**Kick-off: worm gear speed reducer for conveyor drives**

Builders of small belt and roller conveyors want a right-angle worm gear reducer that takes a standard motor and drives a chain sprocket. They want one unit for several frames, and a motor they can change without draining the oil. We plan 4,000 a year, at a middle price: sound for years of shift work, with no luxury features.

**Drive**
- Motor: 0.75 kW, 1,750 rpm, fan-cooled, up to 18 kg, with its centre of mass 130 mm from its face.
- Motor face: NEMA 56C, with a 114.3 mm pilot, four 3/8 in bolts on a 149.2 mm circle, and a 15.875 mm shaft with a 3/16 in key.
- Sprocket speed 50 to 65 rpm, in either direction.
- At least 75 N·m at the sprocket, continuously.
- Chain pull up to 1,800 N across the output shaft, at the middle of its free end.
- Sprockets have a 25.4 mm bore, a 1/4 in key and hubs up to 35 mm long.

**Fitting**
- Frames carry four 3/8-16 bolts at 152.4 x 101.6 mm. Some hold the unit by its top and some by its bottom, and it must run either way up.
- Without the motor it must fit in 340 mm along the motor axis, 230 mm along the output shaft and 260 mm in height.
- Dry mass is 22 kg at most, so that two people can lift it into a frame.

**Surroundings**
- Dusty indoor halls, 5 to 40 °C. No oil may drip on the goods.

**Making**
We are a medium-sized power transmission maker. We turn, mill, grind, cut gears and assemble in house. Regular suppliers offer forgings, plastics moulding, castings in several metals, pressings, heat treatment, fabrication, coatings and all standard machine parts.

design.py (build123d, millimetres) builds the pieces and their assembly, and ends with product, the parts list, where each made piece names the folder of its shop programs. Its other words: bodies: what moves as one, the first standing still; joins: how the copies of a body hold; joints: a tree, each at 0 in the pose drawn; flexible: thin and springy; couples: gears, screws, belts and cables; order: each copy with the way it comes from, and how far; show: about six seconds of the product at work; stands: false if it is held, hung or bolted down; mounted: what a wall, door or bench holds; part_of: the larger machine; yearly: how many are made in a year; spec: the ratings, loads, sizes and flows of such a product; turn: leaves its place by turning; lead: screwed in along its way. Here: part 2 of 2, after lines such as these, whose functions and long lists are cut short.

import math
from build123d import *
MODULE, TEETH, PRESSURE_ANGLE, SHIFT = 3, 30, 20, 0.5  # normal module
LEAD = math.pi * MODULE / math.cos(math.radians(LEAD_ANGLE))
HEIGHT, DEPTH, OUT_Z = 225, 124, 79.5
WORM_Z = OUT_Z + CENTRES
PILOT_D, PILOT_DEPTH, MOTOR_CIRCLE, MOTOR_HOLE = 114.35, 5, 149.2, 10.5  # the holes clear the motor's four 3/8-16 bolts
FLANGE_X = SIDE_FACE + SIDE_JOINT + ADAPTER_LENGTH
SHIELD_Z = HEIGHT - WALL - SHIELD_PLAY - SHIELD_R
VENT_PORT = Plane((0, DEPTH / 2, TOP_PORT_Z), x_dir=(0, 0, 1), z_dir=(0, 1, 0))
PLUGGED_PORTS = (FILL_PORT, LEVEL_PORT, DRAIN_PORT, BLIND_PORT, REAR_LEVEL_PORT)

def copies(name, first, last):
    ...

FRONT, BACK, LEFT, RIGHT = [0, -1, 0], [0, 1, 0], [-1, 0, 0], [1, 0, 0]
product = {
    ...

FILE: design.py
    "bodies": {
        "case": ["Housing-1"],
        # The motor hub and its key are clamped on the motor's own shaft, and the sleeve floats between the hubs; both turn with the worm
        "worm": ["Worm shaft-1", *copies("Input cone", 1, 2), *copies("Hub key", 1, 2), "Worm hub-1", "Coupling sleeve-1", "Motor hub-1", *copies("Set screw", 1, 2)],
        "wheel": ["Output shaft-1", "Worm wheel-1", "Woodruff key-1", "Spacer-1", *copies("Output cone", 1, 2)],
    },
    "joins": [  # the cups are push fits, held against their stops by the rollers
        *[[cone, "Worm shaft-1", "press"] for cone in copies("Input cone", 1, 2)],
        *[[piece, "Output shaft-1", "press"] for piece in ("Worm wheel-1", *copies("Output cone", 1, 2))],
        *[[seal, "Front cover-1", "press"] for seal in copies("Output seal", 1, 2)],
        *[[seal, "Motor adapter-1", "press"] for seal in copies("Input seal", 1, 2)],
        ["Splash shield-1", "Housing-1", "clamp"],  # it springs outward against two walls, shut in by gutter, lugs and roof
    ],
    "joints": [
        {"name": "input", "type": "hinge", "on": "case", "moves": "worm", "at": [0, 0, WORM_Z], "axis": RIGHT},
        {"name": "output", "type": "hinge", "on": "case", "moves": "wheel", "at": [0, 0, OUT_Z], "axis": FRONT},
    ],
    "couples": [{"follows": "output", "drive": "input", "ratio": 1 / TEETH, "between": ["Worm wheel-1", "Worm shaft-1"]}],
    "order": [
        {"put": ["Housing-1"]},
        {"put": ["Output cup-1"], "from": FRONT, "travel": 130},
        # The shield bends on its way: in through the front opening, one foot into the rear gutter, the other sprung over the front lip
        {"put": ["Splash shield-1"], "turn": {"at": [0, 0, SHIELD_Z], "axis": RIGHT, "angle": 40}, "path": [[0, 0, -88], [0, -32, 0], [0, 0, -5], [0, -90, 0]]},
        {"group": "output", "steps": [
            {"put": ["Output shaft-1"]},
            {"put": ["Woodruff key-1"], "from": [0, 0, -1], "travel": 15},
            {"put": ["Worm wheel-1"], "from": FRONT, "travel": 145},
            {"put": ["Spacer-1"], "from": FRONT, "travel": 115},
            {"put": ["Output cone-2"], "from": FRONT, "travel": 85},
            {"put": ["Output cone-1"], "from": BACK, "travel": 20}]},
        {"put": ["@output"], "from": FRONT, "travel": 130},
        {"put": ["Front gasket-1"], "from": FRONT, "travel": 65},
        {"put": ["Front shim-1"], "from": FRONT, "travel": 65},
        {"group": "cover", "steps": [{"put": ["Front cover-1"]}, *[{"put": [piece], "from": BACK, "travel": 30} for piece in (*copies("Output seal", 1, 2), "Output cup-2")]]},
        {"put": ["@cover"], "from": FRONT, "travel": 80},
        {"put": copies("Bolt", 1, 4), "from": FRONT, "travel": 25},
        # The worm is screwed in through the wheel's throat; its blind cone is then pressed on through the bore, with the motor end backed up
        {"group": "worm", "steps": [{"put": ["Worm shaft-1"]}, {"put": ["Input cone-2"], "from": RIGHT, "travel": 85}]},
        {"put": ["@worm"], "from": RIGHT, "travel": 180, "lead": LEAD, "at": [0, 0, WORM_Z]},
        {"put": ["Input cone-1"], "from": LEFT, "travel": 30},
        {"put": ["Input cup-2"], "from": RIGHT, "travel": 80},
        {"put": ["Side gasket-2"], "from": RIGHT, "travel": 60},
        {"put": ["Side shim-2"], "from": RIGHT, "travel": 60},
        {"group": "adapter", "steps": [{"put": ["Motor adapter-1"]}, *[{"put": [seal], "from": LEFT, "travel": 20} for seal in copies("Input seal", 1, 2)]]},
        {"put": ["@adapter"], "from": RIGHT, "travel": 65},
        {"put": copies("Bolt", 9, 12), "from": RIGHT, "travel": 125},
        *[{"put": [piece], "from": LEFT, "travel": 25} for piece in ("Input cup-1", "Side gasket-1", "Side shim-1", "Blind cover-1")],
        {"put": copies("Bolt", 5, 8), "from": LEFT, "travel": 25},
        *[{"put": [plug], "from": list(port.z_dir), "travel": 15} for plug, port in zip([*copies("Pipe plug", 1, 5), "Vent plug-1"], [*PLUGGED_PORTS, VENT_PORT])],
        {"put": ["Hub key-1"], "from": RIGHT, "travel": 90},
        {"put": ["Worm hub-1"], "from": RIGHT, "travel": 75},
        {"put": ["Set screw-1"], "from": BACK, "travel": 80},

        # On site, the motor hub, its key and its screw go onto the motor first and come in with it
        {"put": ["Coupling sleeve-1"], "from": RIGHT, "travel": 75},
        {"group": "motor hub", "steps": [{"put": ["Motor hub-1"]}, {"put": ["Hub key-2"], "from": RIGHT, "travel": 20}, {"put": ["Set screw-2"], "from": FRONT, "travel": 15}]},
        {"put": ["@motor hub"], "from": RIGHT, "travel": 55},
    ],
    "spec": {
        "size": [303, 207, 235], "grams": 19400,
        "mates": [["Motor adapter-1", "PCD 149.2"]],
        "work": [{"drive": "input", "by": "motor", "out": "output", "travel": 12, "newtons": 90000, "rated": 4100}],  # 0.75 kW at 1750 rpm
        "loads": [{"joint": "output", "newton_metres": 90}, {"on": "Output shaft-1", "newtons": 2000, "way": [0, 0, -1], "at": [0, -100, OUT_Z]},
                  {"on": "Motor adapter-1", "newtons": 450, "way": [0, 0, -1], "at": [FLANGE_X, 0, WORM_Z - PILOT_D / 2]}],
    },
    "show": [{"move": {"input": 360 * TEETH / 2}, "seconds": 6, "steady": True}],
}
